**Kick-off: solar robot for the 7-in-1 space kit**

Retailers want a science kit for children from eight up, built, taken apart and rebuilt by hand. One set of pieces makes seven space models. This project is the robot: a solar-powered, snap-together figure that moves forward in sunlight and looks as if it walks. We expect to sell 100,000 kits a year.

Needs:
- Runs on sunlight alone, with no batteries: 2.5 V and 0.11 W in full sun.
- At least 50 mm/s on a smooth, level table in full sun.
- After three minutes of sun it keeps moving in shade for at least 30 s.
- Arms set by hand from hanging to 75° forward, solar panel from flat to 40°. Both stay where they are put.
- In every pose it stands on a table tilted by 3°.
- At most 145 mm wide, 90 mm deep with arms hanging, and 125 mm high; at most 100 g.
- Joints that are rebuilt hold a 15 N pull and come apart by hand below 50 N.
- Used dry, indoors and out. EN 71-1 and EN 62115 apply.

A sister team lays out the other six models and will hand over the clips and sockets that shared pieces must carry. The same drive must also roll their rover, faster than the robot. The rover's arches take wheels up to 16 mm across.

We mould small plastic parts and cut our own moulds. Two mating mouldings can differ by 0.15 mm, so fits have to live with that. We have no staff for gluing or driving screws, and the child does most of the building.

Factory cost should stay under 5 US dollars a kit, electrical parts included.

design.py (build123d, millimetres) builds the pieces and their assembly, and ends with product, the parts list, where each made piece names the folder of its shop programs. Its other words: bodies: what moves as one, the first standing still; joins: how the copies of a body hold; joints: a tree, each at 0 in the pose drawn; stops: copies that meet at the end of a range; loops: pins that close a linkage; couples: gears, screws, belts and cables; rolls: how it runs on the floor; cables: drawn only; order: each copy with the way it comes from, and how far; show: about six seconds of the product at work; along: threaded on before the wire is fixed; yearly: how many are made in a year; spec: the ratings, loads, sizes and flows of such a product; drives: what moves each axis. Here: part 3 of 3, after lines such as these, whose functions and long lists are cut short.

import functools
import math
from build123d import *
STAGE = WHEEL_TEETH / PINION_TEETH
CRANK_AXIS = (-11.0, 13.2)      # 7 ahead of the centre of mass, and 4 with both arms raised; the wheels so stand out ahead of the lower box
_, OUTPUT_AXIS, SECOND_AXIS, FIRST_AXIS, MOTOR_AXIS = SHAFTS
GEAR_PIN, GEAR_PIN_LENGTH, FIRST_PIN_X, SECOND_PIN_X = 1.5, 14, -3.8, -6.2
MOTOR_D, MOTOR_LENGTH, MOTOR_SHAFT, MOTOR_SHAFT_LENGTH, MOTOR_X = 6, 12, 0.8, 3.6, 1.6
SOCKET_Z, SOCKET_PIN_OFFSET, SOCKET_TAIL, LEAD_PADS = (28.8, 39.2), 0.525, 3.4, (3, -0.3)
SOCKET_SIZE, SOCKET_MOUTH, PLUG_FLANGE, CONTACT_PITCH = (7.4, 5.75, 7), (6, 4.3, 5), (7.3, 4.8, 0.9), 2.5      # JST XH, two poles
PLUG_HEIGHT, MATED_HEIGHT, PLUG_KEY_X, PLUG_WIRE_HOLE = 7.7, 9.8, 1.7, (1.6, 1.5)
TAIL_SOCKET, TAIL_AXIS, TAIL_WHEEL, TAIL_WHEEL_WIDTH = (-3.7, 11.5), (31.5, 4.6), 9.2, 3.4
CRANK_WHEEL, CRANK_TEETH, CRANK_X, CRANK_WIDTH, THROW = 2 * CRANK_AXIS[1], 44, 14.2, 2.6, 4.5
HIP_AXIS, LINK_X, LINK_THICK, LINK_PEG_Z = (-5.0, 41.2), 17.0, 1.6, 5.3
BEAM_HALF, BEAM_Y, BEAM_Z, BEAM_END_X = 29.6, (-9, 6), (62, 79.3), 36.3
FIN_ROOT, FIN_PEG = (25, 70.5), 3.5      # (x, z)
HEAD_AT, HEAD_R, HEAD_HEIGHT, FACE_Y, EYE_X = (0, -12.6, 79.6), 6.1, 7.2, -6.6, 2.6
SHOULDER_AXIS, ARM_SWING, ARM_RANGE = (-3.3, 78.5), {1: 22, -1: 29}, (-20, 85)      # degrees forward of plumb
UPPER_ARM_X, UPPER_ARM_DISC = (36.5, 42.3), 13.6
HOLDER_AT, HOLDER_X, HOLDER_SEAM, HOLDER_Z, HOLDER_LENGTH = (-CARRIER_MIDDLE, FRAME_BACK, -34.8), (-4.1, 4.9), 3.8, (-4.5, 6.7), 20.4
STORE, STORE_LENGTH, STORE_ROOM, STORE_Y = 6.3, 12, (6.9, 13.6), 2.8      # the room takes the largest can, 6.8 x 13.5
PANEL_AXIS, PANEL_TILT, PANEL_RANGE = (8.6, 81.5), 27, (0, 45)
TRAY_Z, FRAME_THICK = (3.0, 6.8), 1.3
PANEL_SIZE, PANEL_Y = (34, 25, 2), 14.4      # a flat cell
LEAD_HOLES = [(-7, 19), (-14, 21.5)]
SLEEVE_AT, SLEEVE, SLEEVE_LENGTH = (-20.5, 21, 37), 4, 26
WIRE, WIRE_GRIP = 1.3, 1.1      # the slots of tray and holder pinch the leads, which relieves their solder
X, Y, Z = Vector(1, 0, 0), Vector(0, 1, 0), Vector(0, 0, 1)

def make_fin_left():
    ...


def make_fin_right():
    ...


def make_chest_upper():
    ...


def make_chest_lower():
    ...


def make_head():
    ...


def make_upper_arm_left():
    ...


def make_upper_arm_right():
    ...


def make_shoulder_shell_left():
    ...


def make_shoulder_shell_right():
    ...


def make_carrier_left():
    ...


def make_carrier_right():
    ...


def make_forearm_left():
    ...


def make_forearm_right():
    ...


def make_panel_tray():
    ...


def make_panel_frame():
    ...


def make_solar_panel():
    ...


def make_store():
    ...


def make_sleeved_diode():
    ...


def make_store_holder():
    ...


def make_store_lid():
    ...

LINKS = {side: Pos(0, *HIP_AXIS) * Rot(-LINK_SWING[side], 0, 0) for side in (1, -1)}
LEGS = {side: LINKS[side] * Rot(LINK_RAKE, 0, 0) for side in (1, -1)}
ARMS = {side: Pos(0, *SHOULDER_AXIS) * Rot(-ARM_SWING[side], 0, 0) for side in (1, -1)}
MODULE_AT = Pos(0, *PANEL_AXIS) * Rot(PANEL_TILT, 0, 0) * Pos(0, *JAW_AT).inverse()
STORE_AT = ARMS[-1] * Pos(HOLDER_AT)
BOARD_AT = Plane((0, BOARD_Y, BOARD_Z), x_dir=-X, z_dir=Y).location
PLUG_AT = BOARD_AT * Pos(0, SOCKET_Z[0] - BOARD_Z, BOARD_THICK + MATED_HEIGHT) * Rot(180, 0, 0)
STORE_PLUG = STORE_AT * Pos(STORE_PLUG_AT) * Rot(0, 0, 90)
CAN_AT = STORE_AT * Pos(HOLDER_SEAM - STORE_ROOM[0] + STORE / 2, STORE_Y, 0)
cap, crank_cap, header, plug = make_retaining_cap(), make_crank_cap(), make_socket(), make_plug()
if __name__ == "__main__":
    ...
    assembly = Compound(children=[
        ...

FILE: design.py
        Pos(FIN_ROOT[0], BEAM_Y[1], FIN_ROOT[1]) * make_fin_left(),  # Fin left-1
        Pos(-FIN_ROOT[0], BEAM_Y[1], FIN_ROOT[1]) * make_fin_right(),  # Fin right-1
        Location() * make_chest_upper(),  # Chest upper-1
        Location() * make_chest_lower(),  # Chest lower-1
        Pos(HEAD_AT) * make_head(),  # Head-1
        ARMS[1] * make_upper_arm_left(),  # Upper arm left-1
        ARMS[-1] * make_upper_arm_right(),  # Upper arm right-1
        ARMS[1] * make_shoulder_shell_left(),  # Shoulder shell left-1
        ARMS[-1] * make_shoulder_shell_right(),  # Shoulder shell right-1
        ARMS[1] * make_carrier_left(),  # Carrier left-1
        ARMS[-1] * make_carrier_right(),  # Carrier right-1
        ARMS[1] * make_forearm_left(),  # Forearm left-1
        ARMS[-1] * make_forearm_right(),  # Forearm right-1
        STORE_AT * make_store_holder(),  # Store holder-1
        STORE_AT * make_store_lid(),  # Store lid-1
        CAN_AT * Rot(-90, 0, 0) * make_store(),  # Store-1
        STORE_PLUG * plug,  # Plug-2
        Pos(SLEEVE_AT) * make_sleeved_diode(),  # Sleeved diode-1
        MODULE_AT * make_panel_tray(),  # Panel tray-1
        MODULE_AT * Pos(0, PANEL_Y, TRAY_Z[1]) * make_solar_panel(),  # Solar panel-1
        MODULE_AT * Pos(0, 0, TRAY_Z[1]) * make_panel_frame(),  # Panel frame-1
    ])


def moulded(finish, names, material="ABS"):
    return {name: {"folder": name.lower().replace(" ", "_"), "material": material, "finish": finish} for name in names}


def pairs(*names):
    return [f"{name} {hand}" for name in names for hand in ("left", "right")]


def direction(frame, way):
    return list((Location(frame.orientation * 0, frame.orientation) * Pos(way)).position)


def via(body, at, way, frame=Location()):
    """A point of a cable, and the way it runs there."""
    return [body, list((frame * Pos(at)).position), direction(frame, Vector(way).normalized())]


def put(copies, way=None, travel=0, frame=Location()):
    return {"put": copies.split(", "), **({"from": direction(frame, way), "travel": travel} if travel else {})}


def hinge(name, moves, axis, x=0, way=1, **more):
    return {"name": name, "type": "hinge", "on": "frame", "moves": moves, "at": [x, *axis], "axis": [way, 0, 0], **more}


def from_panel(hole, side):
    return [via("module", (hole[0] + side * CONTACT_PITCH / 2, hole[1], z), -Z, MODULE_AT) for z in (TRAY_Z[1] - PANEL_SIZE[2], TRAY_Z[0] - 1)]


def to_store(side):
    """Through the holder's slot to a leg of the can; plus lies at -x."""
    return [via("right arm", (side * CONTACT_PITCH / 2, y, 0), -Y, STORE_AT) for y in (HOLDER_LENGTH + 2, STORE_Y + STORE_LENGTH)]


def to_plug(body, plug, pole, straight):
    """Into a plug's contact; pole is 1 for plus and -1 for minus, in both plugs alike."""
    return [via(body, (pole * CONTACT_PITCH / 2, -SOCKET_PIN_OFFSET, z), Z, plug) for z in (-straight, PLUG_WIRE_HOLE[1])]


SIDES = [(1, "left", 1), (-1, "right", 2)]
MOTOR_UNIT = "coreless DC motor 6 x 12, 3 V 0.1 W, 7700 rpm at 2.45 V, knurled shaft"
WHITE, GREY = "white plastic", "#47474b plastic"
SLEEVE_TOP = Vector(SLEEVE_AT) + Z * SLEEVE_LENGTH

product = {
    "name": "Solar space mech (7-in-1 kit)",
    "yearly": 100000,
    "pieces": {
        **moulded(WHITE, pairs("Torso", "Lower box", "Hip", "Leg", "Upper arm", "Shoulder shell", "Forearm") + ["Closing clip", "Wheel hub", "Chest upper", "Chest lower", "Head", "Panel frame"]),
        **moulded(GREY, pairs("Foot", "Beam end", "Fin", "Carrier") + ["Crank wheel", "Crank cap", "Link", "Retaining cap", "Tail arm", "Tail wheel", "Push pin", "Helmet", "Waist plate", "Beam",
                                                                      "Panel tray", "Store holder", "Store lid"]),
        **moulded("#f0ead8 plastic", ["Motor pinion", "Step gear", "Output gear", "Crank gear"], "acetal (POM)"),
        **moulded("black rubber", ["Tyre"], "rubber NR"),
        **moulded("nickel", ["Output shaft", "Crank axle"], "cold-heading steel C10C"),
        "Socket board": {"folder": "socket_board", "material": "FR4", "finish": "#7a5a22 plastic"},
        "Gear pin": {"bought": f"ISO2338 {GEAR_PIN}x{GEAR_PIN_LENGTH}"},
        "Motor": {"bought": MOTOR_UNIT, "finish": "nickel", "material": "steel", "grams": 1.55},
        "Motor rotor": {"bought": MOTOR_UNIT, "finish": "steel", "material": "steel", "grams": 0.05},
        "Socket": {"bought": "JST B2B-XH-A header, 2 poles, 3 A", "finish": "#f3f0e0 plastic", "material": "PA6", "grams": 0.3},
        "Board diode": {"bought": "Schottky diode MBR0520L, 20 V 0.5 A, SOD-123", "finish": "black plastic", "material": "FR4", "grams": 0.01},
        "Plug": {"bought": "JST XHP-2 plug with crimped contacts, 3 A", "finish": "#f3f0e0 plastic", "material": "PA6", "grams": 0.25},
        "Solar panel": {"bought": "solar panel 34 x 25, 2.5 V 45 mA, 3.0 V open circuit, two pairs of solder pads", "finish": "#1a1fa8 plastic", "material": "glass", "grams": 3.5},
        "Store": {"bought": "supercapacitor 1 F 3.0 V, 6.3 x 12", "finish": "black plastic", "material": "aluminium", "grams": 0.7},
        "Sleeved diode": {"bought": "Schottky diode 1N5817, 20 V 1 A, in series with a resistor 100 ohm 0.25 W, in heat-shrink sleeve", "finish": "black rubber", "material": "PVC", "grams": 0.5},
    },
    "bodies": {
        "frame": ["Torso left-1"],
        "cranks": ["Crank axle-1", "Crank gear-1", "Crank wheel-1", "Crank wheel-2", "Crank cap-1", "Crank cap-2"],
        "upper output": ["Output shaft-1", "Output gear-1", "Wheel hub-1", "Wheel hub-2", "Tyre-1", "Tyre-2"],
        "second gear": ["Step gear-2"],
        "first gear": ["Step gear-1"],
        "rotor": ["Motor rotor-1", "Motor pinion-1"],
        **{f"{hand} leg": [f"Link-{n}", f"Hip {hand}-1", f"Leg {hand}-1", f"Foot {hand}-1"] for _, hand, n in SIDES},
        **{f"{hand} arm": [f"{name} {hand}-1" for name in ("Upper arm", "Shoulder shell", "Carrier", "Forearm")] + ["Store holder-1", "Store lid-1", "Store-1", "Plug-2"] * (side < 0) for side, hand, _ in SIDES},
        "module": ["Panel tray-1", "Solar panel-1", "Panel frame-1"],
        "tail": ["Tail wheel-1"],
    },
    "joins": [[a, b, "press"] for a, b in [
        ("Motor-1", "Torso right-1"), ("Motor pinion-1", "Motor rotor-1"),
        ("Output gear-1", "Output shaft-1"), ("Crank gear-1", "Crank axle-1"), ("Plug-1", "Socket-1"),
        ("Tail arm-1", "Lower box right-1"), ("Push pin-1", "Tail arm-1"), ("Beam-1", "Helmet-1"), ("Chest upper-1", "Beam-1"), ("Chest lower-1", "Chest upper-1"), ("Head-1", "Chest upper-1"),
        ("Panel frame-1", "Panel tray-1"), ("Store lid-1", "Store holder-1"), ("Store holder-1", "Carrier right-1"),
        *[pair for _, hand, n in SIDES for pair in [
            ("Closing clip-1", f"Lower box {hand}-1"), ("Helmet-1", f"Torso {hand}-1"), ("Waist plate-1", f"Torso {hand}-1"),
            (f"Wheel hub-{n}", "Output shaft-1"), (f"Tyre-{n}", f"Wheel hub-{n}"), (f"Crank wheel-{n}", "Crank axle-1"), (f"Crank cap-{n}", f"Crank wheel-{n}"),
            (f"Retaining cap-{n}", f"Torso {hand}-1"), (f"Hip {hand}-1", f"Link-{n}"), (f"Leg {hand}-1", f"Hip {hand}-1"), (f"Foot {hand}-1", f"Leg {hand}-1"),
            (f"Beam end {hand}-1", "Beam-1"), (f"Fin {hand}-1", "Beam-1"), (f"Retaining cap-{n + 2}", f"Beam end {hand}-1"),
            (f"Shoulder shell {hand}-1", f"Upper arm {hand}-1"), (f"Carrier {hand}-1", f"Upper arm {hand}-1"), (f"Forearm {hand}-1", f"Carrier {hand}-1")]]]]
    + [[f"{box} left-1", f"{box} right-1", "snap"] for box in ("Torso", "Lower box")] + [[f"Lower box {hand}-1", f"Torso {hand}-1", "snap"] for _, hand, _ in SIDES]
    + [["Panel tray-1", "Beam-1", "snap"]]      # the jaws snap over the trunnions, and turn on them
    + [[name, "Socket board-1", "solder"] for name in ("Socket-1", "Socket-2", "Board diode-1")],
    "joints": [
        hinge("crank", "cranks", CRANK_AXIS),
        hinge("upper output", "upper output", OUTPUT_AXIS),
        hinge("second gear", "second gear", SECOND_AXIS),
        hinge("first gear", "first gear", FIRST_AXIS),
        hinge("motor", "rotor", MOTOR_AXIS),
        *[hinge(f"{hand} hip", f"{hand} leg", HIP_AXIS, side * (LINK_X + LINK_THICK / 2)) for side, hand, _ in SIDES],
        # The leaf holds an arm with 11 mN m against 2.4 of weight. It bears 9 MPa, and twice that at the slot's end.
        *[hinge(f"{hand} shoulder", f"{hand} arm", SHOULDER_AXIS, side * (UPPER_ARM_X[0] + 1), -1, range=[end - ARM_SWING[side] for end in ARM_RANGE],
                holds_by=[f"Beam end {hand}-1", f"Upper arm {hand}-1"]) for side, hand, _ in SIDES],
        # The jaws hold the module with 12 mN m against 0.8 of weight, at 17 MPa.
        hinge("panel tilt", "module", PANEL_AXIS, range=[end - PANEL_TILT for end in PANEL_RANGE], holds_by=["Beam-1", "Panel tray-1"]),
        hinge("tail wheel", "tail", TAIL_AXIS),
    ],
    "stops": [*[{"joint": f"{hand} shoulder", "at": end - ARM_SWING[side], "between": [f"Upper arm {hand}-1", f"Beam end {hand}-1"]} for side, hand, _ in SIDES for end in ARM_RANGE],
              *[{"joint": "panel tilt", "at": end - PANEL_TILT, "between": ["Panel tray-1", "Beam-1"]} for end in PANEL_RANGE]],
    "loops": [{"type": "slot", "between": [f"{hand} leg", "cranks"], "at": [side * (LINK_X + LINK_THICK / 2), CRANK_AXIS[0] - side * THROW, CRANK_AXIS[1]], "axis": [1, 0, 0],
               "along": direction(LINKS[side], Z)} for side, hand, _ in SIDES],
    "couples": [{"follows": follows, "drive": drive, "ratio": -STAGE, "between": between} for follows, drive, between in [
        ("upper output", "crank", ["Output gear-1", "Crank gear-1"]), ("second gear", "upper output", ["Step gear-2", "Output gear-1"]),
        ("first gear", "second gear", ["Step gear-1", "Step gear-2"]), ("motor", "first gear", ["Motor pinion-1", "Step gear-1"])]],
    # The motor has 25 ohms, gives 2.3 mN m/A and idles on 18 mA. Through 160 : 1 at 65% the cranks get 4 mN m at 36 mA and 6.5 at the panel's 45 mA.
    # Walking asks 1.4 mN m and 24 mA, at 48 rpm and 66 mm/s.
    "drives": [{"joint": "crank", "by": ["Motor-1", "Motor rotor-1"], "rated": 0.004, "peak": 0.0065, "speed": 290}],
    "rolls": {"along": [0, -1, 0], "wheels": [["crank", "Crank wheel-1"], ["tail wheel", "Tail wheel-1"]], "driven_by": "crank"},
    # Sun rail: the panel gives 2.5 V and 45 mA; red and black lead to the lower socket, whose board passes it to the motor through a diode in the minus lead.
    # Store rail: pink and black charge the 1 F store through the sleeved diode and its 100 ohms, in the minus lead too. An empty store so takes 21 mA at most,
    # and the mech walks at once, at 41 rpm and at 48 after a minute. Three minutes of sun give 2.1 V, or 2.3 V with the panel's plug pulled; it never passes 2.8 V.
    # In the upper socket the store runs the motor for about 50 s, down to 1 V. Neither socket lets it drain into a dark panel.
    # The panel limits the current itself, and the store holds under 4 J: there is no fuse.
    # There is no controller, brake, encoder or stop button: shade or a pulled plug stops it.
    "cables": [
        *[{"d": WIRE, "finish": finish, "through": [*from_panel(LEAD_HOLES[0], side), via("frame", (-13 + side * 1.4, 25, 72), -Z), via("frame", (-7 + side * 1.4, 29, 42), (0.35, 0.1, -1)),
                                                    *to_plug("frame", PLUG_AT, side, 2)]}
          for side, finish in ((1, "#e0301e plastic"), (-1, "black plastic"))],
        {"d": WIRE, "finish": "black plastic", "through": [*from_panel(LEAD_HOLES[1], 1), via("frame", (-17.5, 23, 76), (-0.25, -0.1, -1)), via("frame", SLEEVE_TOP, -Z)]},
        {"d": WIRE, "finish": "black plastic", "through": [via("frame", SLEEVE_AT, -Z), via("frame", (-33, 22, 22), (-1, -0.2, 0)), *to_store(1)]},
        {"d": WIRE, "finish": "#d01850 plastic", "through": [*from_panel(LEAD_HOLES[1], -1), via("frame", (-19.5, 25, 74), (-0.2, 0, -1)), via("frame", (-22.5, 24.5, 42), -Z),
                                                             via("frame", (-34, 24, 20), (-1, -0.2, 0)), *to_store(-1)]},
        *[{"d": 0.5, "finish": finish, "through": [via("right arm", (-pole * CONTACT_PITCH / 2, STORE_Y + STORE_LENGTH, 0.9), Y, STORE_AT), via("right arm", (-pole * 0.6, 17 - pole * 0.4, 2.2), Z, STORE_AT),
                                                   *to_plug("right arm", STORE_PLUG, pole, 0.4)]}
          for pole, finish in ((1, "#d01850 plastic"), (-1, "black plastic"))],
        *[{"d": 0.5, "finish": finish, "through": [via("frame", (MOTOR_X - MOTOR_LENGTH, MOTOR_AXIS[0] + 0.6, MOTOR_AXIS[1] + side * 0.4), -X),
                                                   via("frame", (-12.8, MOTOR_AXIS[0] + 2.8, MOTOR_AXIS[1] + side * 0.4), Y), via("frame", (-10.4, 7.5, MOTOR_AXIS[1] + side * 0.4), X),
                                                   via("frame", (-side * LEAD_PADS[0] - 2.6, 8, 36.6), (1, 0.2, -0.6)), via("frame", (side * LEAD_PADS[0], LEAD_PADS[1], 0), Z, BOARD_AT)]}
          for side, finish in ((1, "#e0301e plastic"), (-1, "black plastic"))],
    ],
    "order": [
        put("Torso right-1"), put("Lower box right-1", -Z, 25),
        {"group": "motor", "steps": [put("Motor-1, Motor rotor-1"), put("Motor pinion-1", X, 6)]},
        put("@motor", X, 20), put("Gear pin-1, Gear pin-2", X, 20),
        {"group": "axle", "steps": [put("Crank axle-1"), put("Crank gear-1", -X, 18)]},
        put("@axle", X, 32),
        {"group": "output", "steps": [put("Output shaft-1"), put("Output gear-1", -X, 12)]},
        put("@output", X, 25), put("Step gear-2", X, 20), put("Step gear-1", X, 20),
        {"group": "board", "steps": [put("Socket board-1"), put("Board diode-1", Y, 6), put("Socket-1, Socket-2", Y, 6)]},
        put("@board", X, 20),
        {"group": "left shells", "steps": [put("Torso left-1"), put("Lower box left-1", -Z, 25)]},
        put("@left shells", X, 25), put("Closing clip-1", -Y, 6),
        *[step for side, hand, n in SIDES for step in [{"group": f"{hand} wheel", "steps": [put(f"Wheel hub-{n}"), put(f"Tyre-{n}", X * side, 8)]}, put(f"@{hand} wheel", X * side, 18)]],
        *[put(f"{name}-{n}", X * side, 15) for side, hand, n in SIDES for name in ("Crank wheel", "Link", "Crank cap", "Retaining cap")],
        *[put(f"Hip {hand}-1", X * side, 10) for side, hand, _ in SIDES],
        {"group": "tail", "steps": [put("Tail arm-1"), put("Tail wheel-1", X, 6), put("Push pin-1", X, 10)]},
        put("@tail", Y, 10), put("Helmet-1", Z, 10), put("Waist plate-1", -Y, 10),
        *[put(f"{name} {hand}-1", -Y, 20, LEGS[side]) for side, hand, _ in SIDES for name in ("Leg", "Foot")],
        put("Beam-1", Z, 10),
        *[put(f"Beam end {hand}-1", X * side, 10) for side, hand, _ in SIDES],
        {"group": "chest", "steps": [put("Chest lower-1"), put("Chest upper-1", Z, 8), put("Head-1", Z, 8)]},
        put("@chest", -Y, 25),
        *[put(copy, X * side, 15) for side, hand, n in SIDES for copy in (f"Upper arm {hand}-1", f"Retaining cap-{n + 2}", f"Shoulder shell {hand}-1", f"Carrier {hand}-1", f"Forearm {hand}-1")],
        put("Fin left-1, Fin right-1", Y, 10),
        {"group": "solar module", "steps": [put("Panel tray-1"), put("Solar panel-1", Z, 6, MODULE_AT), put("Panel frame-1", Z, 6, MODULE_AT)]},
        put("@solar module", Z, 25, MODULE_AT), put("Plug-1", Y, 10),
        {"group": "store", "steps": [put("Store holder-1"), put("Store-1", X, 10), put("Plug-2", X, 10), put("Store lid-1", X, 6)]},
        put("@store", Y, 10, STORE_AT), put("Sleeved diode-1", Y, 15),
    ],
    "show": [{"move": {"panel tilt": 15, "left shoulder": 50, "right shoulder": -35}, "seconds": 1}, {"move": {"crank": 1080}, "seconds": 3.6, "steady": True},
             {"move": {"panel tilt": -15, "left shoulder": -25, "right shoulder": 30}, "seconds": 1.2}, {"move": {"panel tilt": 0, "left shoulder": 0, "right shoulder": 0}, "seconds": 0.8}],
    "spec": {"grams": 90, "volts": 2.5, "watts": 0.11},
}
